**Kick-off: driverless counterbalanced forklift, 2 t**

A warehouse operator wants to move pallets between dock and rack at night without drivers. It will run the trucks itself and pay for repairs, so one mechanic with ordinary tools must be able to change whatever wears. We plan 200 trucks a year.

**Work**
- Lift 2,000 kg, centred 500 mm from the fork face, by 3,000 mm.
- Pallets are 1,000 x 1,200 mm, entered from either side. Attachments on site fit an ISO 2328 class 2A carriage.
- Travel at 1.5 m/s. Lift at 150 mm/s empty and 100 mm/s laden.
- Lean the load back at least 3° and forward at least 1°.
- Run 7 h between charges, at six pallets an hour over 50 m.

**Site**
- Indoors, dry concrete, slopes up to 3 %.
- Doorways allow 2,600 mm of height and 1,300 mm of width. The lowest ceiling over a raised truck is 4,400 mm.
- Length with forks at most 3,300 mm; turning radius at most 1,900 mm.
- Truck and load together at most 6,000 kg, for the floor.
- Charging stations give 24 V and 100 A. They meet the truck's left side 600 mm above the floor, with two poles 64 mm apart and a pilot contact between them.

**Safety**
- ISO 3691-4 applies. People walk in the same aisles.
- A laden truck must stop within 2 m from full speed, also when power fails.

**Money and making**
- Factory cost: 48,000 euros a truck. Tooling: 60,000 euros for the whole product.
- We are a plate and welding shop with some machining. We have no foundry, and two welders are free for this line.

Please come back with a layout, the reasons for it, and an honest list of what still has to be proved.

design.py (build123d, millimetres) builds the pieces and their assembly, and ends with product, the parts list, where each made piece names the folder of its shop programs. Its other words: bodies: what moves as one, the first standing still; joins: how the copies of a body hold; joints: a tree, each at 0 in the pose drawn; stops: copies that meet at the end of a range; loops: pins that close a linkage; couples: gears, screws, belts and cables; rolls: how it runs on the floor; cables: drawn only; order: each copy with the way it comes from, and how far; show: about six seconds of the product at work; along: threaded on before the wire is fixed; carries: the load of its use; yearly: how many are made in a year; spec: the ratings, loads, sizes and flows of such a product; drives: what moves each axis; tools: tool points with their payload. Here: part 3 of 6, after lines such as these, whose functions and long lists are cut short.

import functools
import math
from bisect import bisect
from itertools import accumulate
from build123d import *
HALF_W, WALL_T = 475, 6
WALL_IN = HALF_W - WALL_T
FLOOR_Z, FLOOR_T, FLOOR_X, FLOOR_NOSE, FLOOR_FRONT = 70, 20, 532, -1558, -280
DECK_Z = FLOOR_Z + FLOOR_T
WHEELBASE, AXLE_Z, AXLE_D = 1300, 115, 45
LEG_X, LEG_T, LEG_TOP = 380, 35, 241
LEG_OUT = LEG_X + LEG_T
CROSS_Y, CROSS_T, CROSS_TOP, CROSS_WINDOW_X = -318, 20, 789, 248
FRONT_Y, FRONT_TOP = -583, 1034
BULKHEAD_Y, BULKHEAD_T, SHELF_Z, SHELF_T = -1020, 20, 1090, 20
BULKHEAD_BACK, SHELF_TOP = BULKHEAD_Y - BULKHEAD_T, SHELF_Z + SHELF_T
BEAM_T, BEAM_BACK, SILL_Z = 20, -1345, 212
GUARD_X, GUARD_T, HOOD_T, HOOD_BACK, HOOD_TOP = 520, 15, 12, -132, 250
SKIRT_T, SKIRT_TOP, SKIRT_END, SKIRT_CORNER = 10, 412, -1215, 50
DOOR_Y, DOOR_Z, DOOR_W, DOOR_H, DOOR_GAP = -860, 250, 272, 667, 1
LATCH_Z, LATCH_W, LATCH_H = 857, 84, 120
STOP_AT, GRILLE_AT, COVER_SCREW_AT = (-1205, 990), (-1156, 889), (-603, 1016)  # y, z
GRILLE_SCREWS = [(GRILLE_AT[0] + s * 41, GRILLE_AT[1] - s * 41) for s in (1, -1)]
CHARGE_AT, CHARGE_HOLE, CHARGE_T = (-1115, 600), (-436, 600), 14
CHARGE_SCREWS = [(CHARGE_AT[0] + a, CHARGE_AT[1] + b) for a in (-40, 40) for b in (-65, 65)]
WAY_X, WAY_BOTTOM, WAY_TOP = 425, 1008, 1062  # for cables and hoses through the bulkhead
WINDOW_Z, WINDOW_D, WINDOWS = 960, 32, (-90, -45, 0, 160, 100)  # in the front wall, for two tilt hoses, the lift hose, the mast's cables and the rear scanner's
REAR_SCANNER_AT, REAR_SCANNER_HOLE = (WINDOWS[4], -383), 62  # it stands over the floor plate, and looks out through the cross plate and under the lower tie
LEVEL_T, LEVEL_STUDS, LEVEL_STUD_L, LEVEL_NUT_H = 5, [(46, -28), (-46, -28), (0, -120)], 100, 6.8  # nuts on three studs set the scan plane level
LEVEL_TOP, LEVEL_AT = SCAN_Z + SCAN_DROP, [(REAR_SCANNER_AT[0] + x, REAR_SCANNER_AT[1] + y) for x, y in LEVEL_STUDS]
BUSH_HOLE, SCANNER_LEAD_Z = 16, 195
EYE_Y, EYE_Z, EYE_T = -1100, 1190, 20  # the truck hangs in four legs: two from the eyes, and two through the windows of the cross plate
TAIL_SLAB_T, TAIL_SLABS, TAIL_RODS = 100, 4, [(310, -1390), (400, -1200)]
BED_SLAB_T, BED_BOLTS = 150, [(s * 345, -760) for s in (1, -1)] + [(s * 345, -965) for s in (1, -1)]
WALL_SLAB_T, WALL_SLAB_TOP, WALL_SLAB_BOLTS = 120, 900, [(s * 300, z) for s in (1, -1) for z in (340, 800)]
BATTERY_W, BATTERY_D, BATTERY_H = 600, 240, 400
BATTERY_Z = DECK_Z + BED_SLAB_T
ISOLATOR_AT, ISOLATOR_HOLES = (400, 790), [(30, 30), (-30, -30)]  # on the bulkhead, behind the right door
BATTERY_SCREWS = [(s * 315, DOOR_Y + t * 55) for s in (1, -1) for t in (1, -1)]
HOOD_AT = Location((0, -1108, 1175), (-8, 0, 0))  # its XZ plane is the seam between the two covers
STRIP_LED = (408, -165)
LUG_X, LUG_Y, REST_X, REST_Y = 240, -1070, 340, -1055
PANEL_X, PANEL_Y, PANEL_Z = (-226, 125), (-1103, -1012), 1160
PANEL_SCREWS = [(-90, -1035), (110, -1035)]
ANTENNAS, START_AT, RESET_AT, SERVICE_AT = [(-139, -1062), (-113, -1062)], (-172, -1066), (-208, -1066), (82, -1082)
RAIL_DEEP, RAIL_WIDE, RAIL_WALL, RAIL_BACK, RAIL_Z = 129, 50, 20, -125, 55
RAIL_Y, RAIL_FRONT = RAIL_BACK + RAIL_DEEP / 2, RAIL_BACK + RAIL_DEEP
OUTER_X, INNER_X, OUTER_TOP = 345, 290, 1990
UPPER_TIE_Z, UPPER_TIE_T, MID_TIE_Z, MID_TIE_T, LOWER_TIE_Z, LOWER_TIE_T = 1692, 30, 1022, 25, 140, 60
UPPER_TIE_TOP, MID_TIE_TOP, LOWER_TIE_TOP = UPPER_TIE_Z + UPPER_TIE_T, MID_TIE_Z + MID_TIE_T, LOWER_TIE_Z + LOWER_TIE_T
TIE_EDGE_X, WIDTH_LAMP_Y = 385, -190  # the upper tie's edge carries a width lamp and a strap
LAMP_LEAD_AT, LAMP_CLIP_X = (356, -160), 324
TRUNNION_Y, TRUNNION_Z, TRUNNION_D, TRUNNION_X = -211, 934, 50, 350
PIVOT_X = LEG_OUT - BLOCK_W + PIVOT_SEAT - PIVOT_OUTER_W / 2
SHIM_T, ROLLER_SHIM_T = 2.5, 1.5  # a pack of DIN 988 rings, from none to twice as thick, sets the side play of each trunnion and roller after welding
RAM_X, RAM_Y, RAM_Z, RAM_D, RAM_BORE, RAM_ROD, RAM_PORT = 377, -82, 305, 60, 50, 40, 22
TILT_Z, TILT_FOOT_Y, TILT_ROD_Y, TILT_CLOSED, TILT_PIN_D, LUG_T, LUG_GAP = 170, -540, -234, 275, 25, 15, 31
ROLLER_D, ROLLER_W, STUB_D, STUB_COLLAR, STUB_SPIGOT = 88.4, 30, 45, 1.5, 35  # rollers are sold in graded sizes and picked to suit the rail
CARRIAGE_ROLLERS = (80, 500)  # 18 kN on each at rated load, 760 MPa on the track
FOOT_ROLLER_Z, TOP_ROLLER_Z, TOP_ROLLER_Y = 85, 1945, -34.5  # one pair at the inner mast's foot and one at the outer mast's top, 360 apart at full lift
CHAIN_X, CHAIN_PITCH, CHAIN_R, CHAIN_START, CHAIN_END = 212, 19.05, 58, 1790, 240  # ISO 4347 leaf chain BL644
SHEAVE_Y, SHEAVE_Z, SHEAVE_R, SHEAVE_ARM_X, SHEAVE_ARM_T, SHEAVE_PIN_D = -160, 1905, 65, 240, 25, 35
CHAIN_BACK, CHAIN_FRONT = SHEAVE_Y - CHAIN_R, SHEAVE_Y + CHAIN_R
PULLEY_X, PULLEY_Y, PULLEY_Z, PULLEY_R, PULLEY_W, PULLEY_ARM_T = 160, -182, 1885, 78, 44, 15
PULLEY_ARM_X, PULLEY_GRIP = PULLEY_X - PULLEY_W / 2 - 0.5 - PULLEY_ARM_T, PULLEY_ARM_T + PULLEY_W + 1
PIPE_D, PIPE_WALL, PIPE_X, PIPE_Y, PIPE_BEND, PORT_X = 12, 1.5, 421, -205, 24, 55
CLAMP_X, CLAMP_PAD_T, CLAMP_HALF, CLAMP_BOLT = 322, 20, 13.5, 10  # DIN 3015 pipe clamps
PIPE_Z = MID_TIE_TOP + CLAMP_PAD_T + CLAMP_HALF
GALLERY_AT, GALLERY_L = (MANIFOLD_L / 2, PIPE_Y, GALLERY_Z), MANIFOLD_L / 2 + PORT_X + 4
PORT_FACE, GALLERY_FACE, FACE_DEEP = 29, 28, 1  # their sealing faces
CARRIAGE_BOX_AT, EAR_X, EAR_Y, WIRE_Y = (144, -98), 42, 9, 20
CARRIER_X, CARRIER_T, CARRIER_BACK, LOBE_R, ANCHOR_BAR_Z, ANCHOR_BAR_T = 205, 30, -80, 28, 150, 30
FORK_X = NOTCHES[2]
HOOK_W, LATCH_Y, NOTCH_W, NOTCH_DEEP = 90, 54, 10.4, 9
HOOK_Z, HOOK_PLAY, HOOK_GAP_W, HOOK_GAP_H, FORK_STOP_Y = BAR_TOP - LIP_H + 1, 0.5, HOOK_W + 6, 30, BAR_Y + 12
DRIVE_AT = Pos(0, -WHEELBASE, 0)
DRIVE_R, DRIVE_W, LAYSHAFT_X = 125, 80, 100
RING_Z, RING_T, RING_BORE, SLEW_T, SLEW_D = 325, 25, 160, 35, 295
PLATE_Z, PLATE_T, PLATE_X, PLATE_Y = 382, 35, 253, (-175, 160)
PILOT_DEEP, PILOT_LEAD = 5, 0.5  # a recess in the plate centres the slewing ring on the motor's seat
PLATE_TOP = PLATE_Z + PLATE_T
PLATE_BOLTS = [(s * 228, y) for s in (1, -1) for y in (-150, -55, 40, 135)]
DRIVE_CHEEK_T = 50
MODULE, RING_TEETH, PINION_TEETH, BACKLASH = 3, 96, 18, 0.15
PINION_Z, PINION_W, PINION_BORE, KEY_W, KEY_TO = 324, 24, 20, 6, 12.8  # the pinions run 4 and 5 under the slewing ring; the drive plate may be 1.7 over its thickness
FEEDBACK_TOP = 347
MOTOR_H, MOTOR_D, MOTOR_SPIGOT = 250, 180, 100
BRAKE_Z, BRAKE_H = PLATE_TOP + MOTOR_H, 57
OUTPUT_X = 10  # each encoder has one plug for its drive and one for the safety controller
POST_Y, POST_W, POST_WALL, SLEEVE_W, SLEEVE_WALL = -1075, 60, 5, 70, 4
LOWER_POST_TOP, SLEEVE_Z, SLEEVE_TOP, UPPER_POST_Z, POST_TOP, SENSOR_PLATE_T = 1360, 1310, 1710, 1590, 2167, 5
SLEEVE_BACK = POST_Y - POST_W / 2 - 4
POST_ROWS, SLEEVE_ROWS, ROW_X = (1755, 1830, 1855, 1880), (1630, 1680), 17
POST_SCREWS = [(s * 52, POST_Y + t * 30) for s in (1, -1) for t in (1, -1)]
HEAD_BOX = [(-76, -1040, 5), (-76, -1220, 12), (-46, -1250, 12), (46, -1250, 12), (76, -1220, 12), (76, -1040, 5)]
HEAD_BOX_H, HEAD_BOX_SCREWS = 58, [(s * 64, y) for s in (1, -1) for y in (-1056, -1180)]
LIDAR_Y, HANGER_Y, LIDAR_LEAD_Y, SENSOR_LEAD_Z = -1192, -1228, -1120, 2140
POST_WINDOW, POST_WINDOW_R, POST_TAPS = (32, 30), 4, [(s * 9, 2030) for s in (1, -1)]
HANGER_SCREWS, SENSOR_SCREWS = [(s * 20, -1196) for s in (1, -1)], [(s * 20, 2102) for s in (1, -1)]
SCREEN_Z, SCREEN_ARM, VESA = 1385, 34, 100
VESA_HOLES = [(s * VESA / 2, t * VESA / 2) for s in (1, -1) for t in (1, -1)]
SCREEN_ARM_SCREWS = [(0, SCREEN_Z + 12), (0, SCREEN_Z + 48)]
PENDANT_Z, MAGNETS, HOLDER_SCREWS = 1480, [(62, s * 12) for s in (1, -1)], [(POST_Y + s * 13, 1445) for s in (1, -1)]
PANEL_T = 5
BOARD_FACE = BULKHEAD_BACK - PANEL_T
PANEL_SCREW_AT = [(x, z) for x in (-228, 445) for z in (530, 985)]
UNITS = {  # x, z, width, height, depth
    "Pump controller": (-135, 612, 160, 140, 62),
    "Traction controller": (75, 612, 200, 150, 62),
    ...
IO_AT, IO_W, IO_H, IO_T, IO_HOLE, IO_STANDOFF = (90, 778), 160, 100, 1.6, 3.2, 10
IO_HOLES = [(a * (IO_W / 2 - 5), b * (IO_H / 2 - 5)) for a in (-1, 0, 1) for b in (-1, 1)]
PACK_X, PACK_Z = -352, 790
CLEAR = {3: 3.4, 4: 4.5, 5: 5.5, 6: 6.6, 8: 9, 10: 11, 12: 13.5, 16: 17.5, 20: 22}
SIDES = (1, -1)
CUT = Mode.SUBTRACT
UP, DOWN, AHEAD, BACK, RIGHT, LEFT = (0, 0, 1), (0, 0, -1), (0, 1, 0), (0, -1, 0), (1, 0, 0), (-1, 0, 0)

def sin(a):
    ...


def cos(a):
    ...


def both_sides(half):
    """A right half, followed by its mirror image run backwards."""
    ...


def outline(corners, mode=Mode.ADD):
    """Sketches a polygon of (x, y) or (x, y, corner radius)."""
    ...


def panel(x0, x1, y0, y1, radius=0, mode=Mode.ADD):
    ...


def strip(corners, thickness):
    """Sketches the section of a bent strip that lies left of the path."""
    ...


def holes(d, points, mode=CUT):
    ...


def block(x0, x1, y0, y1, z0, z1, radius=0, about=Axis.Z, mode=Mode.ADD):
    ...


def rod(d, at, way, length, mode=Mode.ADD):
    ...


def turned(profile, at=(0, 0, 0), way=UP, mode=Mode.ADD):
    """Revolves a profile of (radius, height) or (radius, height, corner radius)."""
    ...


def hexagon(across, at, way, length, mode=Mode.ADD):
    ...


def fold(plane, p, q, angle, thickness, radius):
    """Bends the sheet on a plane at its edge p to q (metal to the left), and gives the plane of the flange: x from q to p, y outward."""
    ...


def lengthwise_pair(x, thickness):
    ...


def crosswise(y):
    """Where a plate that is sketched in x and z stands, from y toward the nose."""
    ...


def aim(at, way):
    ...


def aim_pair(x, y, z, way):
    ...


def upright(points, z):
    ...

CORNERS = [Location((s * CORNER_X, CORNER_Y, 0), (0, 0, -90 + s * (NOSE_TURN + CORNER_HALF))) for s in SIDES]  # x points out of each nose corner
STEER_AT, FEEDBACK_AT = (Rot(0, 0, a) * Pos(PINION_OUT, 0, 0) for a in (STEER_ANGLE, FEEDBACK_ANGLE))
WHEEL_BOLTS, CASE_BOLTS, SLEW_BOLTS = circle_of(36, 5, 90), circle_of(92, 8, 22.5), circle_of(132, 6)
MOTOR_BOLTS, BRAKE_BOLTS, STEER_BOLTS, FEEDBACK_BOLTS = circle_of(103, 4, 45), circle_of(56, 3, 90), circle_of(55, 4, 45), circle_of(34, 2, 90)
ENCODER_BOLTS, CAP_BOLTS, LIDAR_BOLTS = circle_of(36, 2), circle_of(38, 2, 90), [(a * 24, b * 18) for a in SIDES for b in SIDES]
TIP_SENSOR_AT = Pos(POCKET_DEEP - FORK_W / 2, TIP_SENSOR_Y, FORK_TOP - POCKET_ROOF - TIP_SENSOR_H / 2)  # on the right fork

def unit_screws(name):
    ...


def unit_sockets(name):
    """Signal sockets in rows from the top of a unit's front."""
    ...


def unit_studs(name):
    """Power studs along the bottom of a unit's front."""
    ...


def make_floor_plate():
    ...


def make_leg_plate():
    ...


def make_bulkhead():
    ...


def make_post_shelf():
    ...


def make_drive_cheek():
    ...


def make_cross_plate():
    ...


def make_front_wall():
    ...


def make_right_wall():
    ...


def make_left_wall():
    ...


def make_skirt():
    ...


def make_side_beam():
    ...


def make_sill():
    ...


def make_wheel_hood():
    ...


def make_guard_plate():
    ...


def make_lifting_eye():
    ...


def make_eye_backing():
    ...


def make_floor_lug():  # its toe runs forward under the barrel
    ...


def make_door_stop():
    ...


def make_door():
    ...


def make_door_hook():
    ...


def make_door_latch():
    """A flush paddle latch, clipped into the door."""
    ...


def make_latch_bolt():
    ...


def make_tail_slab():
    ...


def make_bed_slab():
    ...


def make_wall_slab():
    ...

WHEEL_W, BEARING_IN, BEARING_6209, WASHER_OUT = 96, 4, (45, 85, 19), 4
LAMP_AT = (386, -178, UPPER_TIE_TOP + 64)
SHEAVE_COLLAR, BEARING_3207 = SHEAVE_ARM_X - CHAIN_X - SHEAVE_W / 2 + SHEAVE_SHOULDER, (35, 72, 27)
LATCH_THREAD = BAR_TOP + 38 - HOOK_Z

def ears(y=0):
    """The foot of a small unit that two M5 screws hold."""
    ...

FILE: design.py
def make_wire_eye():
    with BuildPart() as part:
        rod(6, (0, 0, 0), UP, 9)
        rod(12, (0, 0, 0), DOWN, 4)
        rod(16, (0, -2, -10), AHEAD, 4)
        rod(8, (0, -2, -10), AHEAD, 4, CUT)
    return part.part


def make_tilt_sensor():
    with BuildPart() as part:
        block(-30, 30, EAR_Y - 12, EAR_Y + 12, 0, 30, 3)
        ears(EAR_Y)
    return part.part


def make_rear_scanner():
    """It hangs head down through its plate, and scans between the rails, under carriage and lifted load."""
    with BuildPart() as part:
        block(-32, 32, -32, 32, 0, 50, 6)
        turned([(0, 0), (29, 0), (29, -22), (28, -22), (24, -44), (27, -44), (27, -50, 3), (0, -50)])
        rod(12, (0, -32, 25), BACK, 8)
        ears()
    return part.part


def make_levelling_plate():
    with BuildPart() as part:
        with BuildSketch():
            outline(both_sides([(14, LEVEL_STUDS[2][1] - 12, 10), (58, -38, 10), (58, 38, 10)]))
            holes(REAR_SCANNER_HOLE, [(0, 0)])
            holes(5, [(s * EAR_X, 0) for s in SIDES])
            holes(CLEAR[8], LEVEL_STUDS)
        extrude(amount=LEVEL_T)
    return part.part


# ================================================================ drive and steering, built about the steering axis
def gear_teeth(teeth, first):
    """Sketches an involute spur gear with the middle of a tooth at the angle first. The hob leaves a wider root fillet on a small gear."""
    pitch = MODULE * teeth / 2
    base, tip, root = pitch * cos(20), pitch + MODULE, pitch - 1.25 * MODULE
    involute = lambda r: math.tan(math.acos(base / r)) - math.acos(base / r) if r > base else 0
    half = lambda r: math.degrees((math.pi * MODULE / 2 - BACKLASH) / (2 * pitch) + involute(pitch) - involute(r))
    low, edges = max(base, root), []
    for k in range(teeth):
        at = lambda r, a: Vector(r * cos(first + 360 * k / teeth + a), r * sin(first + 360 * k / teeth + a))
        for s in SIDES:
            edges.append(Edge.make_three_point_arc(*(at(r, s * half(r)) for r in (low, (low + tip) / 2, tip))))
            if low > root:
                edges.append(Edge.make_line(at(root, s * half(low)), at(low, s * half(low))))
        edges.append(Edge.make_three_point_arc(at(tip, -half(tip)), at(tip, 0), at(tip, half(tip))))
        edges.append(Edge.make_three_point_arc(at(root, half(low)), at(root, 180 / teeth), at(root, 360 / teeth - half(low))))
    face = Face(Wire(edges))
    add(face.fillet_2d((0.38 + 2 / teeth) * MODULE, [v for v in face.vertices() if Vector(v).length < root + 0.01]))


def gear_blank(teeth, bore, width):
    return make_ring(bore, MODULE * (teeth + 2), width)


def make_ring_gear():
    with BuildPart() as part:
        with BuildSketch():
            gear_teeth(RING_TEETH, 0)
            holes(RING_BORE, [(0, 0)])
            holes(CLEAR[10], CASE_BOLTS)
        extrude(amount=RING_T)
    return part.part


def make_steering_pinion():
    with BuildPart() as part:
        with BuildSketch():
            gear_teeth(PINION_TEETH, 180 / PINION_TEETH)
            holes(PINION_BORE, [(0, 0)])
            panel(0, KEY_TO, -KEY_W / 2, KEY_W / 2, mode=CUT)  # DIN 6885 keyway
        extrude(amount=PINION_W)
    return part.part


def feedback_blank():
    with BuildPart() as part:
        add(gear_blank(PINION_TEETH, 10, PINION_W - 8))
        turned([(5, 0), (5, -14), (16, -14), (16, 0)])
    return part.part


def make_feedback_pinion():
    with BuildPart() as part:
        with BuildSketch(Plane.XY.offset(-14)):
            gear_teeth(PINION_TEETH, 180 / PINION_TEETH)
        extrude(amount=PINION_W + 6)
        add(feedback_blank(), mode=Mode.INTERSECT)
        rod(5, (0, 0, -7), RIGHT, 17, CUT)
    return part.part


def spots(place, points):
    return [tuple((place * Pos(x, y, 0)).position)[:2] for x, y in points]


PLATE_TOOLING = [(s * 190, 140) for s in SIDES] + [(s * 60, -158) for s in SIDES]


def make_drive_plate():
    with BuildPart() as part:
        with BuildSketch():
            panel(-PLATE_X, PLATE_X, *PLATE_Y, 15)
            holes(MOTOR_SPIGOT, [(0, 0)])
            holes(44, spots(STEER_AT, [(0, 0)]))
            holes(30, spots(FEEDBACK_AT, [(0, 0)]))
            holes(CLEAR[12], PLATE_BOLTS + SLEW_BOLTS)
            holes(CLEAR[6], PLATE_TOOLING)
            holes(10, MOTOR_BOLTS)
            holes(8, spots(STEER_AT, STEER_BOLTS))
            holes(6, spots(FEEDBACK_AT, FEEDBACK_BOLTS))
        extrude(amount=PLATE_T)
        turned([(0, 0), (SLEW_D / 2 + PILOT_LEAD, 0), (SLEW_D / 2, PILOT_LEAD), (SLEW_D / 2, PILOT_DEEP), (0, PILOT_DEEP)], mode=CUT)
    return part.part


def make_slewing_inner_ring():
    with BuildPart() as part:
        turned([(RING_BORE / 2, 0), (111, 0), (111, 10), (119, 18), (111, 26), (111, SLEW_T), (RING_BORE / 2, SLEW_T)])
        for x, y in CASE_BOLTS:
            rod(CLEAR[10], (x, y, 0), UP, SLEW_T, CUT)
            rod(17.5, (x, y, SLEW_T), DOWN, 11, CUT)
    return part.part


def make_slewing_outer_ring():
    with BuildPart() as part:
        turned([(111.05, 2), (SLEW_D / 2 - 0.03, 2), (SLEW_D / 2 - 0.03, SLEW_T + 1), (SLEW_D / 2 - 1, SLEW_T + 2), (111.05, SLEW_T + 2), (111.05, 26), (119.05, 18), (111.05, 10)])
        for x, y in SLEW_BOLTS:
            rod(12, (x, y, 0), UP, SLEW_T + 2, CUT)
    return part.part


HUB = (0, 0, DRIVE_R)
LAYSHAFT = (LAYSHAFT_X, 0, 0)


def make_gear_case():
    with BuildPart() as part:
        turned([(0, 300), (108, 300), (108, RING_Z), (RING_BORE / 2 - 0.03, RING_Z), (RING_BORE / 2 - 0.03, RING_Z + 40), (60, RING_Z + 40), (60, RING_Z + 6), (0, RING_Z + 6)])
        rod(90, (0, 0, 258), UP, 44)
        turned([(0, 170), (44, 170), (44, 238), (70, 258), (88, 258, 5), (88, RING_Z - 1, 4), (0, RING_Z - 1)], LAYSHAFT)
        turned([(0, 44), (52, 44), (84, 62, 6), (84, 132, 6), (58, 136), (56, 152, 5), (0, 152)], HUB, RIGHT)
        turned([(0, 266), (23, 266), (23, 302), (36, 302), (36, 319), (18, 319), (18, 340), (0, 340)], mode=CUT)
        turned([(0, 165), (27, 165), (27, 206), (31, 206), (31, 222), (27, 222), (27, 266), (83, 266), (83, 298), (27, 298), (27, 300), (31, 300), (31, 316), (0, 316)], LAYSHAFT, mode=CUT)
        turned([(0, 44), (36, 44), (36, 52), (40, 52), (40, 72), (75, 72), (75, 121), (40, 121), (40, 141), (30, 141), (30, 146), (0, 146)], HUB, RIGHT, CUT)
        for x, y in CASE_BOLTS:
            rod(10, (x, y, RING_Z), DOWN, 21, CUT)
    return part.part


def make_wheel_shaft():
    """With its flange and bevel wheel."""
    with BuildPart() as part:
        turned([(0, 12), (19.95, 12), (19.95, 25), (50, 25), (50, 42), (25, 42), (25, 51.9), (19.95, 51.9), (19.95, 72.2), (28, 72.2), (30, 76), (70, 76), (71, 88.5), (48, 92), (44, 86), (19.95, 86),
                (19.95, 143), (0, 143)], HUB, RIGHT)
        for y, z in WHEEL_BOLTS:
            rod(12, (25, y, DRIVE_R + z), RIGHT, 17, CUT)
    return part.part


def make_layshaft():
    with BuildPart() as part:
        turned([(0, DRIVE_R + 48), (7.4, DRIVE_R + 48), (10.8, DRIVE_R + 71), (14.95, DRIVE_R + 74), (14.95, 222.1), (19, 222.1), (19, 268), (80, 268), (80, 296), (19, 296), (19, 299.9), (14.95, 299.9),
                (14.95, 314), (0, 314)], LAYSHAFT)
    return part.part


def make_input_pinion():
    with BuildPart() as part:
        turned([(0, 268), (19.6, 268), (19.6, 301.9), (17.45, 301.9), (17.45, 350), (0, 350)])
        block(-5.98, 5.98, -9.98, 9.98, 322, 350, 2, mode=CUT)
    return part.part


def make_gearbox_bearing(bore, outside, width):
    with BuildPart() as part:
        r0, r1 = bore / 2, outside / 2
        a, b = r0 + (r1 - r0) / 3, r1 - (r1 - r0) / 3
        turned([(r0, 0), (a, 0), (a, 2), (b, 2), (b, 0), (r1, 0), (r1, width), (b, width), (b, width - 2), (a, width - 2), (a, width), (r0, width)])
    return part.part


def make_drive_wheel():
    with BuildPart() as part:
        turned([(20, 11), (62, 11), (84, -34), (90, -DRIVE_W / 2), (100, -DRIVE_W / 2), (100, DRIVE_W / 2), (88, DRIVE_W / 2), (78, 25), (20, 25)], HUB, RIGHT)
        for y, z in WHEEL_BOLTS:
            rod(CLEAR[12], (11, y, DRIVE_R + z), RIGHT, 14, CUT)
    return part.part


def make_drive_tyre():
    with BuildPart() as part:
        turned([(100, -DRIVE_W / 2), (DRIVE_R, 2 - DRIVE_W / 2, 6), (DRIVE_R, DRIVE_W / 2 - 2, 6), (100, DRIVE_W / 2)], HUB, RIGHT)
    return part.part


MOTOR_STUDS = [(MOTOR_D / 2 + 34, y, 205) for y in (-30, 0, 30)]


def make_traction_stator():
    r = MOTOR_D / 2
    ribs = [p for z in range(40, 160, 20) for p in ((r - 6, z), (r, z + 2), (r, z + 8), (r - 6, z + 10))]
    with BuildPart() as part:
        turned([(12.55, -8), (MOTOR_SPIGOT / 2 - 1, -8), (MOTOR_SPIGOT / 2 - 0.03, -7), (MOTOR_SPIGOT / 2 - 0.03, 0), (115, 0), (115, 14), (r - 6, 14), *ribs, (r - 6, 170), (r, 172), (r, MOTOR_H, 6),
                (12.55, MOTOR_H), (12.55, 226), (72, 226), (72, 190), (50.4, 190), (50.4, 55), (72, 55), (72, 20), (12.55, 20)])
        block(r - 12, r + 20, -46, 46, 180, 230, 5, Axis.X)
        for x, y, z in MOTOR_STUDS:
            rod(10, (x, y, z), LEFT, 16)
        for x, y in MOTOR_BOLTS:
            rod(CLEAR[10], (x, y, 0), UP, 14, CUT)
        for x, y in BRAKE_BOLTS:
            rod(6, (x, y, MOTOR_H), DOWN, 18, CUT)
    return part.part

def make_traction_rotor():
    with BuildPart() as part:
        turned([(0, 350 - PLATE_TOP), (12.5, 350 - PLATE_TOP), (12.5, 20.1), (18, 20.1), (18, 55), (50, 55), (50, 190), (18, 190), (18, 225.9), (12.5, 225.9), (12.5, MOTOR_H + 9), (10, MOTOR_H + 9),
                (10, MOTOR_H + BRAKE_H - 4), (6, MOTOR_H + BRAKE_H - 4), (6, MOTOR_H + BRAKE_H + 22), (0, MOTOR_H + BRAKE_H + 22)])
        block(-6, 6, -10, 10, 324 - PLATE_TOP, 351 - PLATE_TOP, 2)  # drives the input pinion by its flats
        block(0, 12.4, -3, 3, MOTOR_H + 9, MOTOR_H + 29)  # key for the brake's hub
    return part.part


def make_brake_body():
    with BuildPart() as part:
        turned([(17.5, 0), (64, 0), (64, 9), (17.5, 9)])
        turned([(17.5, 18), (63.5, 18), (63.5, 25), (64, 25), (64, BRAKE_H, 2), (17.5, BRAKE_H)])
        for x, y in BRAKE_BOLTS:
            rod(10, (x, y, 8), UP, 12)
            rod(CLEAR[6], (x, y, 0), UP, BRAKE_H, CUT)
        for x, y in ENCODER_BOLTS:
            rod(4, (x, y, BRAKE_H), DOWN, 12, CUT)
    return part.part


def make_brake_disc():
    with BuildPart() as part:
        turned([(10, 9), (17, 9), (17, 9.3), (48, 9.3), (48, 17.7), (17, 17.7), (17, 29), (10, 29)])
        block(0, 12.8, -3, 3, 9, 29, mode=CUT)
    return part.part


def make_motor_encoder():
    with BuildPart() as part:
        block(-42, 42, -10, 10, 0, 3, 5)
        turned([(0, 26), (6.2, 26), (6.2, 0), (29, 0), (29, 34, 3), (0, 34)])
        rod(12.4, (0, 0, 0), UP, 26, CUT)
        for s in SIDES:
            rod(10, (s * OUTPUT_X, 22, 18), AHEAD, 16)
        for x, y in ENCODER_BOLTS:
            rod(CLEAR[4], (x, y, 0), UP, 3, CUT)
    return part.part


def make_steering_motor():
    with BuildPart() as part:
        block(-48, 48, -48, 48, 0, 12, 6)
        turned([(0, 351.5 - PLATE_TOP), (21, 351.5 - PLATE_TOP), (21.97, 353 - PLATE_TOP), (21.97, 0), (42, 0), (42, 96), (45, 96), (45, 108), (41, 108), (41, 222), (43, 222), (43, 250, 6), (0, 250)])
        turned([(0, 351.5 - PLATE_TOP), (12.55, 351.5 - PLATE_TOP), (12.55, 20), (32.1, 20), (32.1, 44), (0, 44)], mode=CUT)
        rod(18, (0, 0, 250), UP, 14)
        for x, y in STEER_BOLTS:
            rod(CLEAR[8], (x, y, 0), UP, 12, CUT)
    return part.part


def make_steering_shaft():
    end, collar = PINION_Z - PLATE_TOP + 0.5, PINION_Z + PINION_W - PLATE_TOP
    with BuildPart() as part:
        turned([(0, end + 20), (4, end + 20), (4, end), (9.2, end), (9.99, end + 0.8), (9.99, collar), (12.5, collar), (12.5, 20.1), (32, 20.1), (32, 43.9), (0, 43.9)])
        block(6, 12.5, -2.99, 2.99, end + 2, collar - 1)  # parallel key 6 x 6
    return part.part


def make_steering_encoder():
    with BuildPart() as part:
        block(-14, 14, -42, 42, 0, 5, 6)
        turned([(0, -24), (14.97, -24), (14.97, 0), (27, 0), (27, 52, 3), (0, 52)])
        turned([(0, -24), (5.05, -24), (5.05, 10), (18.1, 10), (18.1, 16), (0, 16)], mode=CUT)
        for s in SIDES:
            rod(12, (s * OUTPUT_X, 0, 52), UP, 10)
        for x, y in FEEDBACK_BOLTS:
            rod(CLEAR[6], (x, y, 0), UP, 5, CUT)
    return part.part


def make_encoder_shaft():
    end = FEEDBACK_TOP - 16 - PLATE_TOP
    with BuildPart() as part:
        turned([(0, end), (4.99, end), (4.99, 10.1), (18, 10.1), (18, 15.9), (0, 15.9)])
        block(4, 6, -5, 5, -66, -60, mode=CUT)  # the set screw stands in this notch, whose ends keep the pinion from sliding
    return part.part


# ================================================================ sensor post
def square_tube(width, wall, z0, z1):
    with BuildPart() as part:
        with BuildSketch(Plane.XY.offset(z0)):
            RectangleRounded(width, width, 2 * wall)
            RectangleRounded(width - 2 * wall, width - 2 * wall, wall, mode=CUT)
        extrude(amount=z1 - z0)
    return part.part


def make_post_foot():
    with BuildPart() as part:
        with BuildSketch():
            panel(-68, 68, POST_Y - 44, POST_Y + 44, 8)
            holes(46, [(0, POST_Y)])
            holes(CLEAR[8], POST_SCREWS)
        extrude(amount=8)
    return part.part


def make_lower_post():
    return square_tube(POST_W, POST_WALL, SHELF_TOP + 8, LOWER_POST_TOP)


SLEEVE_EXIT, GROMMET_HOLE = aim((0, -SLEEVE_W / 2, SCREEN_Z - 12), BACK), 16  # for the screen's cable


def make_grommet():
    r = GROMMET_HOLE / 2
    with BuildPart() as part:
        turned([(r - 4, 2, 1), (r + 2.5, 2, 1), (r + 2.5, 0), (r, 0), (r, -SLEEVE_WALL), (r + 1, -SLEEVE_WALL), (r - 1, -SLEEVE_WALL - 3), (r - 4, -SLEEVE_WALL - 3)])
    return part.part


def make_post_sleeve():
    half = SLEEVE_W / 2
    with BuildPart() as part:
        add(square_tube(SLEEVE_W, SLEEVE_WALL, SLEEVE_Z, SLEEVE_TOP))
        for x, z in ((s * ROW_X, z) for s in SIDES for z in SLEEVE_ROWS):
            rod(CLEAR[5], (x, -half, z), AHEAD, SLEEVE_WALL, CUT)
        for x, z in SCREEN_ARM_SCREWS:
            rod(4, (x, -half, z), AHEAD, SLEEVE_WALL, CUT)
        for y, z in HOLDER_SCREWS:
            rod(4, (half, y - POST_Y - 1, z), LEFT, SLEEVE_WALL, CUT)
        rod(GROMMET_HOLE, SLEEVE_EXIT.position, AHEAD, SLEEVE_WALL, CUT)
    return part.part


POST_EXIT = crosswise(-POST_W / 2) * Pos(0, SENSOR_LEAD_Z)  # for the obstacle sensor's cable


def make_window_grommet():
    w, h = POST_WINDOW
    with BuildPart() as part:
        for lip, z0, z1 in ((1.5, 0, 1), (0, -POST_WALL, 0), (1, -POST_WALL - 2, -POST_WALL)):
            block(-w / 2 - lip, w / 2 + lip, -h / 2 - lip, h / 2 + lip, z0, z1, POST_WINDOW_R + lip)
        block(2 - w / 2, w / 2 - 2, 2 - h / 2, h / 2 - 2, -POST_WALL - 2, 1, 2, mode=CUT)
    return part.part


def make_upper_post():
    with BuildPart() as part:
        add(square_tube(POST_W, POST_WALL, UPPER_POST_Z, POST_TOP))
        for x, z in ((s * ROW_X, z) for s in SIDES for z in SLEEVE_ROWS + POST_ROWS):
            rod(5, (x, -POST_W / 2, z), AHEAD, POST_WALL, CUT)
        for x, z in POST_TAPS:
            rod(4, (x, -POST_W / 2, z), AHEAD, POST_WALL, CUT)
        with BuildSketch(Plane(POST_EXIT)):
            RectangleRounded(*POST_WINDOW, POST_WINDOW_R)
        extrude(amount=-POST_WALL, mode=CUT)
    return part.part


def make_sensor_plate():
    with BuildPart() as part:
        with BuildSketch():
            outline(HEAD_BOX)
            holes(44, [(0, POST_Y)])
            holes(CLEAR[4], HEAD_BOX_SCREWS)
            holes(5, HANGER_SCREWS)
        extrude(amount=SENSOR_PLATE_T)
    return part.part


def make_sensor_head():
    with BuildPart() as part:
        with BuildSketch():
            outline(HEAD_BOX)
        extrude(amount=HEAD_BOX_H)
        fillet(part.edges().group_by(Axis.Z)[-1], 2)
        with BuildSketch():
            outline(HEAD_BOX)
            offset(amount=-3)
            holes(20, HEAD_BOX_SCREWS)
        extrude(amount=HEAD_BOX_H - 4, mode=CUT)
        for x, y in HEAD_BOX_SCREWS:
            rod(5, (x, y, 0), UP, 14, CUT)
        for x, y in LIDAR_BOLTS:
            rod(CLEAR[3], (x, LIDAR_Y + y, HEAD_BOX_H), DOWN, 4, CUT)
        rod(BUSH_HOLE, (0, LIDAR_LEAD_Y, HEAD_BOX_H), DOWN, 4, CUT)
        with BuildSketch(Plane(crosswise(HEAD_BOX[2][1]) * Pos(0, 17))):
            SlotOverall(68, 6)
        extrude(amount=-1, mode=CUT)
    return part.part


def make_lidar():
    with BuildPart() as part:
        block(-32.5, 32.5, -32.5, 32.5, 0, 30, 6)
        chamfer(part.edges().group_by(Axis.Z)[-1], 4)
        turned([(0, 30), (22, 30), (20, 40), (0, 40)])
        rod(12, (0, 32, 22), AHEAD, 14)
        for x, y in LIDAR_BOLTS:
            rod(3, (x, y, 0), UP, 8, CUT)
    return part.part


def make_lidar_dome():
    with BuildPart() as part:
        turned([(0, 40), (18, 40), (16, 62, 14), (0, 62)])
    return part.part


def make_sensor_hanger():
    with BuildPart() as part:
        with BuildSketch(Plane.YZ):
            strip([(HANGER_Y + 48, POST_TOP), (HANGER_Y, POST_TOP, 6), (HANGER_Y, 2090)], 3)
        extrude(amount=33, both=True)
        with BuildSketch(fold(Plane((0, HANGER_Y, 0), x_dir=LEFT, z_dir=AHEAD), (-33, 2150), (-33, 2126), 90, 3, 3)):  # the cable is tied to this lug
            outline([(0, 0), (24, 0), (24, 30, 3), (0, 30, 3)])
            holes(10, [(12, 18)])
        extrude(amount=3)
        rod(22, (0, HANGER_Y, 2135), AHEAD, 3, CUT)
        for x, z in SENSOR_SCREWS:
            rod(CLEAR[5], (x, HANGER_Y, z), AHEAD, 3, CUT)
        for x, y in HANGER_SCREWS:
            rod(CLEAR[5], (x, y, POST_TOP), DOWN, 3, CUT)
    return part.part


def make_obstacle_sensor():
    """A finned housing with the optics facing straight down under its rear end; its origin is on the hanger's face."""
    with BuildPart() as part:
        with BuildSketch(Plane.XY.offset(-42)):
            outline(both_sides([(48, -90, 46), (48, 0)]))
        extrude(amount=76)
        with BuildSketch(Plane.YZ):
            outline([(-100, -24), (-52, 36), (-100, 36)])
            outline([(-100, -44), (-100, -36), (-30, -44)])
        extrude(amount=50, both=True, mode=CUT)
        for x in (-32, -12, 12, 32):
            block(x - 2.5, x + 2.5, -100, -22, -4, 40, mode=CUT)
        block(-48, 48, -24, 66, -52, -18, 10)
        rod(4, (-22, -44, 30), UP, 17)
        turned([(0, -50), (44, -50), (42, -58), (26, -84), (0, -84)], (0, 24, 0))
        for s in SIDES:
            with BuildSketch(Plane.YZ.offset(s * 51)):
                outline([(60, -60, 3), (84, -36, 3), (60, -12, 3), (36, -36, 3)])
                holes(5, [(60, -29), (60, -43)])
            extrude(amount=3, both=True)
        for x, z in SENSOR_SCREWS:
            rod(5, (x, 0, z - 2100), BACK, 12, CUT)
    return part.part


def make_sensor_camera():
    with BuildPart() as part:
        with BuildSketch(Plane.YZ):
            outline([(-2, -84), (-8, -94, 4), (12, -114, 4), (52, -114, 4), (64, -96, 4), (50, -84)])
        extrude(amount=34, both=True)
        for s in SIDES:
            rod(22, (s * 34, 34, -102), (s, 0, 0), 5)
    return part.part


def make_screen_arm():
    with BuildPart() as part:
        with BuildSketch():
            strip(both_sides([(VESA / 2 + 12, -SCREEN_ARM + 3), (26, -SCREEN_ARM + 3, 3), (26, 0, 6)]), 3)
        extrude(amount=VESA / 2 + 12, both=True)
        for x, z in SCREEN_ARM_SCREWS:
            rod(CLEAR[4], (x, 0, z - SCREEN_Z), BACK, 3, CUT)
        rod(GROMMET_HOLE + 7, (0, 0, -12), BACK, 3, CUT)
        for x, z in VESA_HOLES:  # VESA 100
            rod(CLEAR[4], (x, -SCREEN_ARM, z), AHEAD, 3, CUT)
    return part.part


SCREEN_FACE = Plane((0, -38, 0), x_dir=RIGHT, z_dir=(0, -cos(7), sin(7)))


def make_touch_screen():
    with BuildPart() as part:
        with BuildSketch(SCREEN_FACE):
            RectangleRounded(256, 160, 7)
        extrude(amount=-22)
        block(-62, 62, -26, 0, -62, 62, 6, Axis.Y)
        with BuildSketch(SCREEN_FACE):
            Rectangle(232, 124)
        extrude(amount=-1, mode=CUT)
        with BuildSketch(SCREEN_FACE.offset(-6)):  # the seam between bezel and case
            RectangleRounded(258, 162, 8)
            RectangleRounded(254, 158, 6, mode=CUT)
        extrude(amount=-1, mode=CUT)
        for s, t in ((s, t) for s in SIDES for t in SIDES):  # the case's sunk screws
            hexagon(4, SCREEN_FACE.from_local_coords((s * 128, t * 68, -14)), (-s, 0, 0), 3, CUT)
        for x, z in VESA_HOLES:
            rod(4, (x, 0, z), BACK, 9, CUT)
    return part.part


def make_screen_glass():
    with BuildPart() as part:
        with BuildSketch(SCREEN_FACE):
            Rectangle(232, 124)
        extrude(amount=-1)
    return part.part


def make_pendant_holder():
    half = SLEEVE_W / 2
    with BuildPart() as part:
        with BuildSketch(Plane.XZ):
            strip([(half + 46, PENDANT_Z), (half, PENDANT_Z, 6), (half, 1430)], 3)
        extrude(amount=26, both=True)
        for y, z in HOLDER_SCREWS:
            rod(CLEAR[4], (half, y - POST_Y, z), RIGHT, 3, CUT)
    return part.part


GRIP_AT, PENDANT_GRIP, PENDANT_KEYS = Vector(104, 0, 0), Vector(-sin(9), 0, -cos(9)), [(-2, 20), (-24, 44), (27, 36)]


def make_pendant():
    with BuildPart() as part:
        with BuildSketch(Plane.YZ.offset(44)):
            outline(both_sides([(42, 0, 3), (42, 76, 20)]))
        extrude(amount=88)
        with BuildSketch(Plane.YZ.offset(122)):
            outline(both_sides([(38, 0), (38, 72, 16)]))
        extrude(amount=10, mode=CUT)
        block(108, 114, -43, -28, 56, 77, 2, Axis.Y, CUT)  # for a lanyard
        turned([(0, -4), (15, -4), (15.5, 10), (13.5, 10), (13.5, 16), (16, 16), (13, 104), (18, 106), (18, 112), (12, 114), (9, 195, 2), (0, 195)], GRIP_AT, PENDANT_GRIP)
        for s in SIDES:  # the screws of the cable clamp
            rod(8, GRIP_AT + PENDANT_GRIP * 109 + Vector(14, s * 10, 0), RIGHT, 6)
            hexagon(3, GRIP_AT + PENDANT_GRIP * 109 + Vector(20, s * 10, 0), LEFT, 2, CUT)
        for x, y in MAGNETS:
            rod(20.2, (x, y, 0), UP, 3, CUT)
    return part.part


def make_pendant_face():
    with BuildPart() as part:
        with BuildSketch(Plane.YZ.offset(122)):
            outline(both_sides([(37, 5, 3), (37, 71, 15)]))
        extrude(amount=2)
    return part.part


def make_pendant_key():
    with BuildPart() as part:
        turned([(0, 0), (7.5, 0), (7.5, 3), (6, 3), (6, 8, 1), (0, 8)])
    return part.part


def make_pendant_button():
    with BuildPart() as part:
        turned([(0, 0), (9, 0), (9, 8), (15, 8), (15, 20, 6), (0, 20)], (124, 4, 52), RIGHT)
    return part.part


def make_post_panel():
    with BuildPart() as part:
        with BuildSketch():
            panel(*PANEL_X, *PANEL_Y, 6)
            panel(-POST_W / 2 - 2, POST_W / 2 + 2, PANEL_Y[0] - 10, POST_Y + POST_W / 2 + 2, 5, CUT)
            holes(CLEAR[6], PANEL_SCREWS)
            holes(8.5, ANTENNAS)
            holes(16.5, [START_AT, RESET_AT, SERVICE_AT])
        extrude(amount=3)
    return part.part


def make_panel_spacer():
    with BuildPart() as part:
        turned([(3.3, 0), (7.5, 0), (8, 0.5), (8, PANEL_Z - SHELF_TOP - 0.5), (7.5, PANEL_Z - SHELF_TOP), (3.3, PANEL_Z - SHELF_TOP)])
    return part.part


def make_antenna():
    with BuildPart() as part:
        turned([(0, -14), (4, -14), (4, 0), (6, 0), (6, 24), (3.5, 30), (2, 132, 1), (0, 132)])
    return part.part


def make_start_button():
    with BuildPart() as part:
        turned([(0, -24), (8, -24), (8, 0), (11, 0), (11, 30, 4), (0, 30)])
    return part.part


def make_reset_button():
    with BuildPart() as part:
        turned([(0, -24), (8, -24), (8, 0), (13, 0), (13, 9, 2), (9.5, 9), (9.5, 7), (9, 7), (9, 12, 2), (0, 12)])
    return part.part


def make_service_plug():
    with BuildPart() as part:
        turned([(0, -24), (8, -24), (8, 0), (13, 0), (13, 26), (8, 36), (8, 40), (12, 40), (12, 46), (6, 48), (6, 80), (0, 80)])
    return part.part


# ================================================================ electrics
def make_electrical_panel():
    with BuildPart() as part:
        with BuildSketch():
            panel(-240, 457, 518, 997, 8)
            holes(CLEAR[6], PANEL_SCREW_AT)
            holes(4, [p for name in UNITS for p in unit_screws(name)])
            holes(3, [(IO_AT[0] + x, IO_AT[1] + y) for x, y in IO_HOLES])
        extrude(amount=PANEL_T)
    return part.part


def make_unit(name):
    """A controller or other boxed unit on its base plate, with its sockets, studs and cooling ribs."""
    (x, z, w, h, d), sockets = UNITS[name], list(unit_sockets(name).values())
    with BuildPart() as part:
        block(-w / 2, w / 2, -h / 2 - 14, h / 2 + 14, 0, 4, 4)
        block(-w / 2, w / 2, -h / 2, h / 2, 4, d, 6)
        chamfer(part.edges().group_by(Axis.Z)[-1], 2)
        for y in range(44 - h // 2, round(sockets[-1][1]) - 18 if sockets else 0, 12):
            block(8 - w / 2, w / 2 - 8, y, y + 5, d - 4, d, mode=CUT)
        for at in sockets:
            rod(14, at, DOWN, 9)
        for at in unit_studs(name).values():
            rod(18, (*at[:2], d - 1), UP, 6)
            rod(8, at, DOWN, 12)
        for sx, sz in unit_screws(name):
            rod(CLEAR[4], (sx - x, sz - z, 0), UP, 4, CUT)
    return part.part


def make_io_board():
    with BuildPart() as part:
        with BuildSketch():
            Rectangle(IO_W, IO_H)
            holes(IO_HOLE, IO_HOLES)
        extrude(amount=IO_T)
    return part.part


def make_board_standoff():
    with BuildPart() as part:
        hexagon(5.5, (0, 0, 0), UP, IO_STANDOFF)
        rod(3, (0, 0, 0), DOWN, 3.5)
        rod(3, (0, 0, IO_STANDOFF), DOWN, 7, CUT)
    return part.part


BATTERY_POSTS = [(x, y, BATTERY_H + 16) for x in (250, -250) for y in (-30, 30)]  # plus and minus, for the truck and for charging
BATTERY_SOCKETS = {name: (x, -60, BATTERY_H + 12) for name, x in (("pilot", -110), ("key", -70), ("CAN", -30))}


def make_battery():
    w, d = BATTERY_W / 2, BATTERY_D / 2
    with BuildPart() as part:
        block(-w, w, -d, d, 0, BATTERY_H, 8)
        block(-w - 28, w + 28, -70, 70, 0, 5, 6)
        for at in BATTERY_POSTS:
            rod(26, at, DOWN, 16)
        for at in BATTERY_SOCKETS.values():
            rod(16, at, DOWN, 12)
        for s in SIDES:
            block(s * 150 - 4, s * 150 + 4, -25, 25, BATTERY_H - 10, BATTERY_H + 42, 10, Axis.X)  # hoisting lugs
            rod(24, (s * 150 - 4, 0, BATTERY_H + 20), RIGHT, 8, CUT)
        for x, y in BATTERY_SCREWS:
            rod(CLEAR[10], (x, y - DOOR_Y, 0), UP, 5, CUT)
    return part.part


ISOLATOR_STUDS = [(-48, 26, z) for z in (-18, 18)]


def make_battery_isolator():
    with BuildPart() as part:
        block(-38, 38, 0, 6, -38, 38, 6, Axis.Y)
        rod(64, (0, 0, 0), AHEAD, 48)
        block(-8, 8, 48, 76, -30, 30, 6, Axis.Y)
        for at in ISOLATOR_STUDS:
            rod(10, at, RIGHT, 30)
        for x, z in ISOLATOR_HOLES:
            rod(CLEAR[6], (x, 0, z), AHEAD, 6, CUT)
    return part.part


def make_edge_trim():
    with BuildPart() as part:
        block(20 - WAY_X, WAY_X - 20, BULKHEAD_BACK - 3, BULKHEAD_Y + 3, WAY_BOTTOM - 8, WAY_BOTTOM + 3, 2, Axis.X)
        block(-WAY_X, WAY_X, BULKHEAD_BACK, BULKHEAD_Y, WAY_BOTTOM - 8, WAY_BOTTOM, mode=CUT)
    return part.part


def make_hose_grommet():
    r = WINDOW_D / 2
    with BuildPart() as part:
        turned([(9, 3, 1), (r + 4, 3, 1), (r + 4, 0), (r, 0), (r, -WALL_T), (r + 1.5, -WALL_T), (r - 1, -WALL_T - 3), (9, -WALL_T - 3)])
    return part.part


def make_cable_bush(hole, bore, length):
    r = hole / 2 + 0.04
    with BuildPart() as part:
        turned([(bore / 2, 2), (r + 2, 2, 1), (r + 2, 0), (r, 0), (r, 1 - length), (r - 1, -length), (bore / 2, -length)])
    return part.part


def make_cable_clip():
    with BuildPart() as part:
        block(-9, 9, -9, 0, -6, 6, 1)
        block(-5, 5, -7.5, -1, -6, 6, 1, mode=CUT)
    return part.part


def make_charging_plate():
    with BuildPart() as part:
        block(-52, 52, -78, 78, 0, CHARGE_T, 6)
        for s in SIDES:
            rod(26, (0, s * 32, 0), DOWN, 14)
        rod(10, (0, 0, 0), DOWN, 14)
        for y, z in CHARGE_SCREWS:
            rod(CLEAR[6], (y - CHARGE_AT[0], z - CHARGE_AT[1], 0), UP, CHARGE_T, CUT)
    return part.part


def make_charging_contact():
    with BuildPart() as part:
        block(-44, 44, -20, 20, CHARGE_T, CHARGE_T + 5, 4)
    return part.part


def make_pilot_contact():
    with BuildPart() as part:
        block(-44, 44, -4, 4, CHARGE_T, CHARGE_T + 5, 2)
    return part.part


def make_stop_button():
    with BuildPart() as part:
        turned([(0, -16), (11, -16), (11, 0), (32, 0), (32, 1.5), (15, 1.5), (15, 12, 1), (0, 12)])
    return part.part


def make_stop_mushroom():
    with BuildPart() as part:
        turned([(0, 12), (9, 12), (9, 20), (20, 20), (20, 39, 8), (0, 39)])
    return part.part


def make_stop_contacts():
    """The two contact blocks on their threaded collar."""
    with BuildPart() as part:
        rod(29, (0, 0, -WALL_T), DOWN, 12)
        block(-15, 15, -19, 19, -50, -WALL_T - 12, 2)
        rod(22, (0, 0, -WALL_T), DOWN, 11, CUT)
    return part.part


def grille_frame():
    block(-46, 46, -46, 46, 0, 4, 5)
    for y, z in GRILLE_SCREWS:
        for s in SIDES:
            rod(CLEAR[4], (s * (y - GRILLE_AT[0]), z - GRILLE_AT[1], 0), UP, 4, CUT)


def make_speaker():
    with BuildPart() as part:
        grille_frame()
        turned([(0, 4), (44, 4), (30, 26), (30, 40, 2), (0, 40)])
        turned([(0, 0), (42, 0), (12, 16), (0, 13)], mode=CUT)
    return part.part


def make_fan():
    with BuildPart() as part:
        grille_frame()
        rod(92, (0, 0, 4), UP, 21)
        rod(88, (0, 0, 0), UP, 25, CUT)
        rod(36, (0, 0, 2), UP, 23)
        for k in range(7):
            add(Rot(0, 0, 360 * k / 7) * Pos(16, 0, 13) * Rot(40, 0, 0) * Solid.make_box(26, 20, 1.2, Plane((0, -10, 0))))
        block(-45, 45, -2, 2, 22, 25)
    return part.part


# ================================================================ standard parts
def make_cap_screw(d, length):
    """ISO 4762"""
    head = {3: 5.5, 4: 7, 5: 8.5, 6: 10, 8: 13, 10: 16, 12: 18, 16: 24, 20: 30}[d] / 2
    with BuildPart() as part:
        turned([(0, -length), (d / 2 - 0.4, -length), (d / 2, 0.4 - length), (d / 2, 0), (head, 0), (head, 0.9 * d), (head - 0.1 * d, d), (0, d)])
        hexagon(0.8 * d, (0, 0, d), DOWN, 0.55 * d, CUT)
    return part.part


def make_button_screw(d, length):
    """ISO 7380"""
    head, high = {4: 3.8, 5: 4.75, 6: 5.25, 8: 7, 10: 8.75}[d], 0.55 * d
    with BuildPart() as part:
        turned([(0, -length), (d / 2 - 0.4, -length), (d / 2, 0.4 - length), (d / 2, 0), (head, 0), (head, 0.15 * high), (0.75 * head, 0.7 * high), (0.42 * head, high), (0, high)])
        hexagon(0.6 * d, (0, 0, high), DOWN, 0.35 * d, CUT)
    return part.part


ACROSS_FLATS = {4: 7, 8: 13, 12: 18, 16: 24, 20: 30}


def make_hex_bolt(d, length):
    """ISO 4017"""
    with BuildPart() as part:
        hexagon(ACROSS_FLATS[d], (0, 0, 0), UP, 0.625 * d)
        turned([(0, -length), (d / 2 - 0.6, -length), (d / 2, 0.6 - length), (d / 2, 0), (0, 0)])
    return part.part


def make_nut(d, high):
    with BuildPart() as part:
        hexagon(ACROSS_FLATS[d], (0, 0, 0), UP, high)
        rod(d, (0, 0, 0), UP, high, CUT)
    return part.part


def make_ring(bore, outside, high):
    """A washer, bush, insert or bearing ring, from z = 0 up."""
    with BuildPart() as part:
        turned([(bore / 2, 0), (outside / 2, 0), (outside / 2, high), (bore / 2, high)])
    return part.part


def race(bore, outside, width, play):
    """The line between the rings of a ball bearing, round its row of balls."""
    r, ball = (bore + outside) / 4 + play, (outside - bore) / 10
    return [(r, 0), (r, width / 2 - ball), (r + ball, width / 2), (r, width / 2 + ball), (r, width)]


def make_inner_ring(bore, outside, width):
    with BuildPart() as part:
        turned([(bore / 2, 0), *race(bore, outside, width, -2), (bore / 2, width)])
    return part.part


def make_outer_ring(bore, outside, width):
    with BuildPart() as part:
        turned([(outside / 2, 0), *race(bore, outside, width, -1.95), (outside / 2, width)])
    return part.part


def make_magnet():
    with BuildPart() as part:
        rod(20, (0, 0, 0), UP, 3)
    return part.part


def make_insert(d, length):
    with BuildPart() as part:
        turned([(d / 2, -length), (d / 2 + 0.5, -length), (d / 2 + 0.5, 0), (d / 2, 0)])
    return part.part


def make_stud(d, length):
    """Threaded rod or a set screw, from z = 0 down."""
    with BuildPart() as part:
        turned([(0, -length), (d / 2 - 0.5, -length), (d / 2, 0.5 - length), (d / 2, 0), (0, 0)])
    return part.part


def make_dowel(d, length):
    """ISO 2338"""
    with BuildPart() as part:
        turned([(0, 0), (0.4 * d, 0), (d / 2, 0.1 * d), (d / 2, length - 0.1 * d), (0.4 * d, length), (0, length)])
    return part.part


def make_circlip(inner, outer, thick):
    with BuildPart() as part:
        with BuildSketch():
            Circle(outer / 2)
            holes(inner, [(0, 0)])
            panel(-2.5, 2.5, -outer, 0, mode=CUT)
        extrude(amount=thick)
    return part.part


# ================================================================ places
def placed(piece, places):
    return [place * piece for place in places]


def each(places, *moves):
    """Every move made from every place."""
    return [place * move for place in places for move in moves]


def on_sides(x, y, z):
    """A right and a left place whose z points outward and whose y points up."""
    return [Plane((s * x, y, z), x_dir=(0, s, 0), z_dir=(s, 0, 0)).location for s in SIDES]


def turned_pair(x, y, z, angle=0):
    """A right place, and a left one that is turned half round."""
    return [Location((x, y, z), (0, 0, angle)), Location((-x, y, z), (0, 0, angle + 180))]


def above(z):
    return Pos(0, 0, z)


FLIP = Rot(0, 180, 0)
REAR_SCANNER, EAR_SCREWS = Pos(*REAR_SCANNER_AT, LEVEL_TOP), [Pos(s * EAR_X, 0, 4) for s in SIDES]
WALL_SIDES, LINING_SIDES = lengthwise_pair(WALL_IN, WALL_T), lengthwise_pair(WALL_IN - 3, 3)
LATCHES, STOPS, GRILLES = on_sides(HALF_W, DOOR_Y, LATCH_Z), on_sides(HALF_W, *STOP_AT), each(on_sides(WALL_IN, *GRILLE_AT), FLIP)
CHARGER = on_sides(HALF_W, *CHARGE_AT)[1]
RODS = [(s * x, y) for s in SIDES for x, y in TAIL_RODS]
WHEEL_X = LEG_OUT + WASHER_OUT + 0.5
WHEELS, AXLES = on_sides(WHEEL_X, 0, AXLE_Z), on_sides(GUARD_X + GUARD_T, 0, AXLE_Z)
WHEEL_BEARINGS = each(WHEELS, above(BEARING_IN), above(WHEEL_W - BEARING_IN - BEARING_6209[2]))
BLOCKS, PIVOTS, RAMS = on_sides(LEG_OUT, TRUNNION_Y, TRUNNION_Z), on_sides(PIVOT_X, TRUNNION_Y, TRUNNION_Z), turned_pair(RAM_X, RAM_Y, RAM_Z)
LAMPS, WIDTH_LAMPS = [Pos(s * LAMP_AT[0], *LAMP_AT[1:]) for s in SIDES], on_sides(TIE_EDGE_X, WIDTH_LAMP_Y, UPPER_TIE_Z + 14)
STUBS = [*aim_pair(OUTER_X - RAIL_WALL, TOP_ROLLER_Y, TOP_ROLLER_Z, LEFT), *aim_pair(INNER_X, RAIL_Y, FOOT_ROLLER_Z, RIGHT),
         *(aim((s * (CARRIER_X + CARRIER_T), RAIL_Y, z), (s, 0, 0)) for s in SIDES for z in CARRIAGE_ROLLERS)]
ROLLERS, ROLLERS_ON = each(STUBS, above(STUB_COLLAR + ROLLER_SHIM_T)), ["outer mast"] * 2 + ["inner mast"] * 2 + ["carriage"] * 4
OUTER_RAILS, STRAP_Z = turned_pair(OUTER_X, RAIL_Y, RAIL_Z, 90), UPPER_TIE_Z + UPPER_TIE_T / 2
STRAPS = turned_pair(RAM_X, RAM_Y, STRAP_Z)
SHEAVE_PINS = aim_pair(SHEAVE_ARM_X, SHEAVE_Y, SHEAVE_Z, LEFT)
SHEAVE_BEARINGS, PULLEY_PIN = each(SHEAVE_PINS, above(SHEAVE_COLLAR)), aim((PULLEY_ARM_X, PULLEY_Y, PULLEY_Z), RIGHT)
TOP_ANCHORS, LOW_ANCHORS = ([(s * CHAIN_X, y) for s in SIDES] for y in (CHAIN_BACK, CHAIN_FRONT))
NUT_H, SLEEVE_H = 14.8, 38
TILT_PINS = [aim((-LUG_GAP / 2 - LUG_T, y, TILT_Z), LEFT) for y in (TILT_FOOT_Y, TILT_ROD_Y)]
PRESSURE_SENSOR = aim(GALLERY_AT, RIGHT) * above(-FACE_DEEP)
FORKS = [Pos(s * FORK_X, 0, 0) for s in SIDES]
FORK_LATCHES = each(FORKS, Pos(0, LATCH_Y, HOOK_Z + LATCH_THREAD))
TIP_SENSORS = [FORKS[0] * TIP_SENSOR_AT, FORKS[1] * Pos(-2 * TIP_SENSOR_AT.position.X, 0, 0) * TIP_SENSOR_AT * FLIP]
MOTOR, BRAKE, ENCODER = (DRIVE_AT * above(z) for z in (PLATE_TOP, BRAKE_Z, BRAKE_Z + BRAKE_H))
STEERING, FEEDBACK = MOTOR * STEER_AT, MOTOR * FEEDBACK_AT
PINION, FEEDBACK_PINION = DRIVE_AT * STEER_AT * above(PINION_Z), DRIVE_AT * FEEDBACK_AT * above(FEEDBACK_TOP) * Rot(180, 0, 0)
HEAD_BOX_Z = POST_TOP + SENSOR_PLATE_T
LIDAR, OBSTACLE, SCREEN, PENDANT = Pos(0, LIDAR_Y, HEAD_BOX_Z + HEAD_BOX_H), Pos(0, HANGER_Y, 2100), Pos(0, SLEEVE_BACK - SCREEN_ARM, SCREEN_Z), Pos(0, POST_Y, PENDANT_Z)
BOARD, PACK = crosswise(BOARD_FACE), crosswise(BULKHEAD_BACK) * Pos(PACK_X, PACK_Z, 0)
UNIT_AT = {name: BOARD * Pos(*UNITS[name][:2], 0) for name in UNITS}
IO_BOARD, BATTERY = BOARD * Pos(*IO_AT, IO_STANDOFF), Pos(0, DOOR_Y, BATTERY_Z)
LUG_SEATS = upright([(s * LUG_X, LUG_Y) for s in SIDES], SHELF_TOP + 8)
CLAMPS, ISOLATOR = [Pos(s * CLAMP_X, PIPE_Y, PIPE_Z) for s in SIDES], Pos(ISOLATOR_AT[0], BULKHEAD_Y, ISOLATOR_AT[1])
BUSHES = [*each(CORNERS, aim((SKIRT_CORNER, 0, SCANNER_LEAD_Z), RIGHT)), Pos(0, LIDAR_LEAD_Y, HEAD_BOX_Z + HEAD_BOX_H),
          *[Pos(s * LAMP_LEAD_AT[0], LAMP_LEAD_AT[1], UPPER_TIE_TOP) for s in SIDES]]
CLIPS = [Pos(s * LAMP_CLIP_X, RAIL_BACK, z) for s in SIDES for z in (1200, 1600)] + [Location((WINDOWS[4], FRONT_Y, z), (0, 0, 180)) for z in (350, 750)]
STRIP_LAMPS = each([HOOD_AT], *aim_pair(STRIP_LED[0], -255, STRIP_LED[1], AHEAD))

if __name__ == "__main__":
    assembly = Compound(children=[
        # chassis weldment
        above(FLOOR_Z) * make_floor_plate(),  # Floor plate-1
        *placed(make_leg_plate(), lengthwise_pair(LEG_X, LEG_T)),  # Leg plate
        crosswise(BULKHEAD_Y) * make_bulkhead(),  # Bulkhead-1
        above(SHELF_Z) * make_post_shelf(),  # Post shelf-1
        *placed(make_drive_cheek(), lengthwise_pair(PLATE_X - DRIVE_CHEEK_T, DRIVE_CHEEK_T)),  # Drive cheek
        crosswise(CROSS_Y) * make_cross_plate(),  # Cross plate-1
        crosswise(FRONT_Y) * make_front_wall(),  # Front wall-1
        WALL_SIDES[0] * make_right_wall(),  # Right wall-1
        WALL_SIDES[1] * make_left_wall(),  # Left wall-1
        above(DECK_Z) * make_skirt(),  # Skirt-1
        *placed(make_side_beam(), lengthwise_pair(HALF_W, BEAM_T)),  # Side beam
        *placed(make_sill(), [Pos(x, 0, SILL_Z) for x in (LEG_OUT, -HALF_W)]),  # Sill
        *placed(make_wheel_hood(), lengthwise_pair(LEG_OUT, GUARD_X - LEG_OUT)),  # Wheel hood
        *placed(make_guard_plate(), lengthwise_pair(GUARD_X, GUARD_T)),  # Guard plate
        *placed(make_lifting_eye(), each(lengthwise_pair(HALF_W, EYE_T), Pos(EYE_Y, EYE_Z))),  # Lifting eye
        *placed(make_eye_backing(), lengthwise_pair(WALL_IN - EYE_T, EYE_T)),  # Eye backing
        *placed(make_floor_lug(), each(lengthwise_pair(LUG_GAP / 2, LUG_T), Pos(TILT_FOOT_Y, TILT_Z))),  # Floor lug
        *placed(make_door_stop(), each(LINING_SIDES, *(Pos(DOOR_Y + s * DOOR_W / 2, 0) for s in SIDES))),  # Door stop
        Location() * make_edge_trim(),  # Edge trim-1
        *placed(make_hose_grommet(), [aim((x, FRONT_Y, WINDOW_Z), AHEAD) for x in WINDOWS]),  # Hose grommet
        # doors
        *placed(make_door(), each(WALL_SIDES, Pos(DOOR_Y, 0))),  # Door
        *placed(make_door_hook(), each(LINING_SIDES, Pos(DOOR_Y, 0))),  # Door hook
        *placed(make_door_latch(), LATCHES),  # Door latch
        *placed(make_latch_bolt(), LATCHES),  # Latch bolt
        # ballast and battery
        *placed(make_tail_slab(), [above(DECK_Z + k * TAIL_SLAB_T) for k in range(TAIL_SLABS)] + [above(DECK_Z + (k + 1) * TAIL_SLAB_T) * FLIP for k in range(TAIL_SLABS)]),  # Tail slab
        *placed(make_stud(20, 440), upright(RODS, FLOOR_Z + 440)),  # Slab rod
        *placed(make_nut(20, 18), upright(RODS, DECK_Z + TAIL_SLABS * TAIL_SLAB_T)),  # Slab nut
        above(DECK_Z) * make_bed_slab(),  # Bed slab-1
        *placed(make_hex_bolt(20, 170), upright(BED_BOLTS, BATTERY_Z)),  # Bed bolt
        crosswise(FRONT_Y - WALL_T) * make_wall_slab(),  # Wall slab-1
        *placed(make_hex_bolt(16, 30), [aim((x, FRONT_Y, z), AHEAD) for x, z in WALL_SLAB_BOLTS]),  # Wall bolt
        BATTERY * make_battery(),  # Battery-1
        *placed(make_cap_screw(10, 20), upright(BATTERY_SCREWS, BATTERY_Z + 5)),  # Battery screw
        ISOLATOR * make_battery_isolator(),  # Battery isolator-1
        *placed(make_cap_screw(6, 16), [ISOLATOR * aim((x, 6, z), AHEAD) for x, z in ISOLATOR_HOLES]),  # Isolator screw
        CHARGER * make_charging_plate(),  # Charging plate-1
        aim((CHARGE_HOLE[0], BULKHEAD_BACK, CHARGE_HOLE[1]), BACK) * make_cable_bush(40, 35, 22),  # Bulkhead bush-1
        *placed(make_charging_contact(), each([CHARGER], Pos(0, 32), Pos(0, -32))),  # Charging contact
        CHARGER * make_pilot_contact(),  # Pilot contact-1
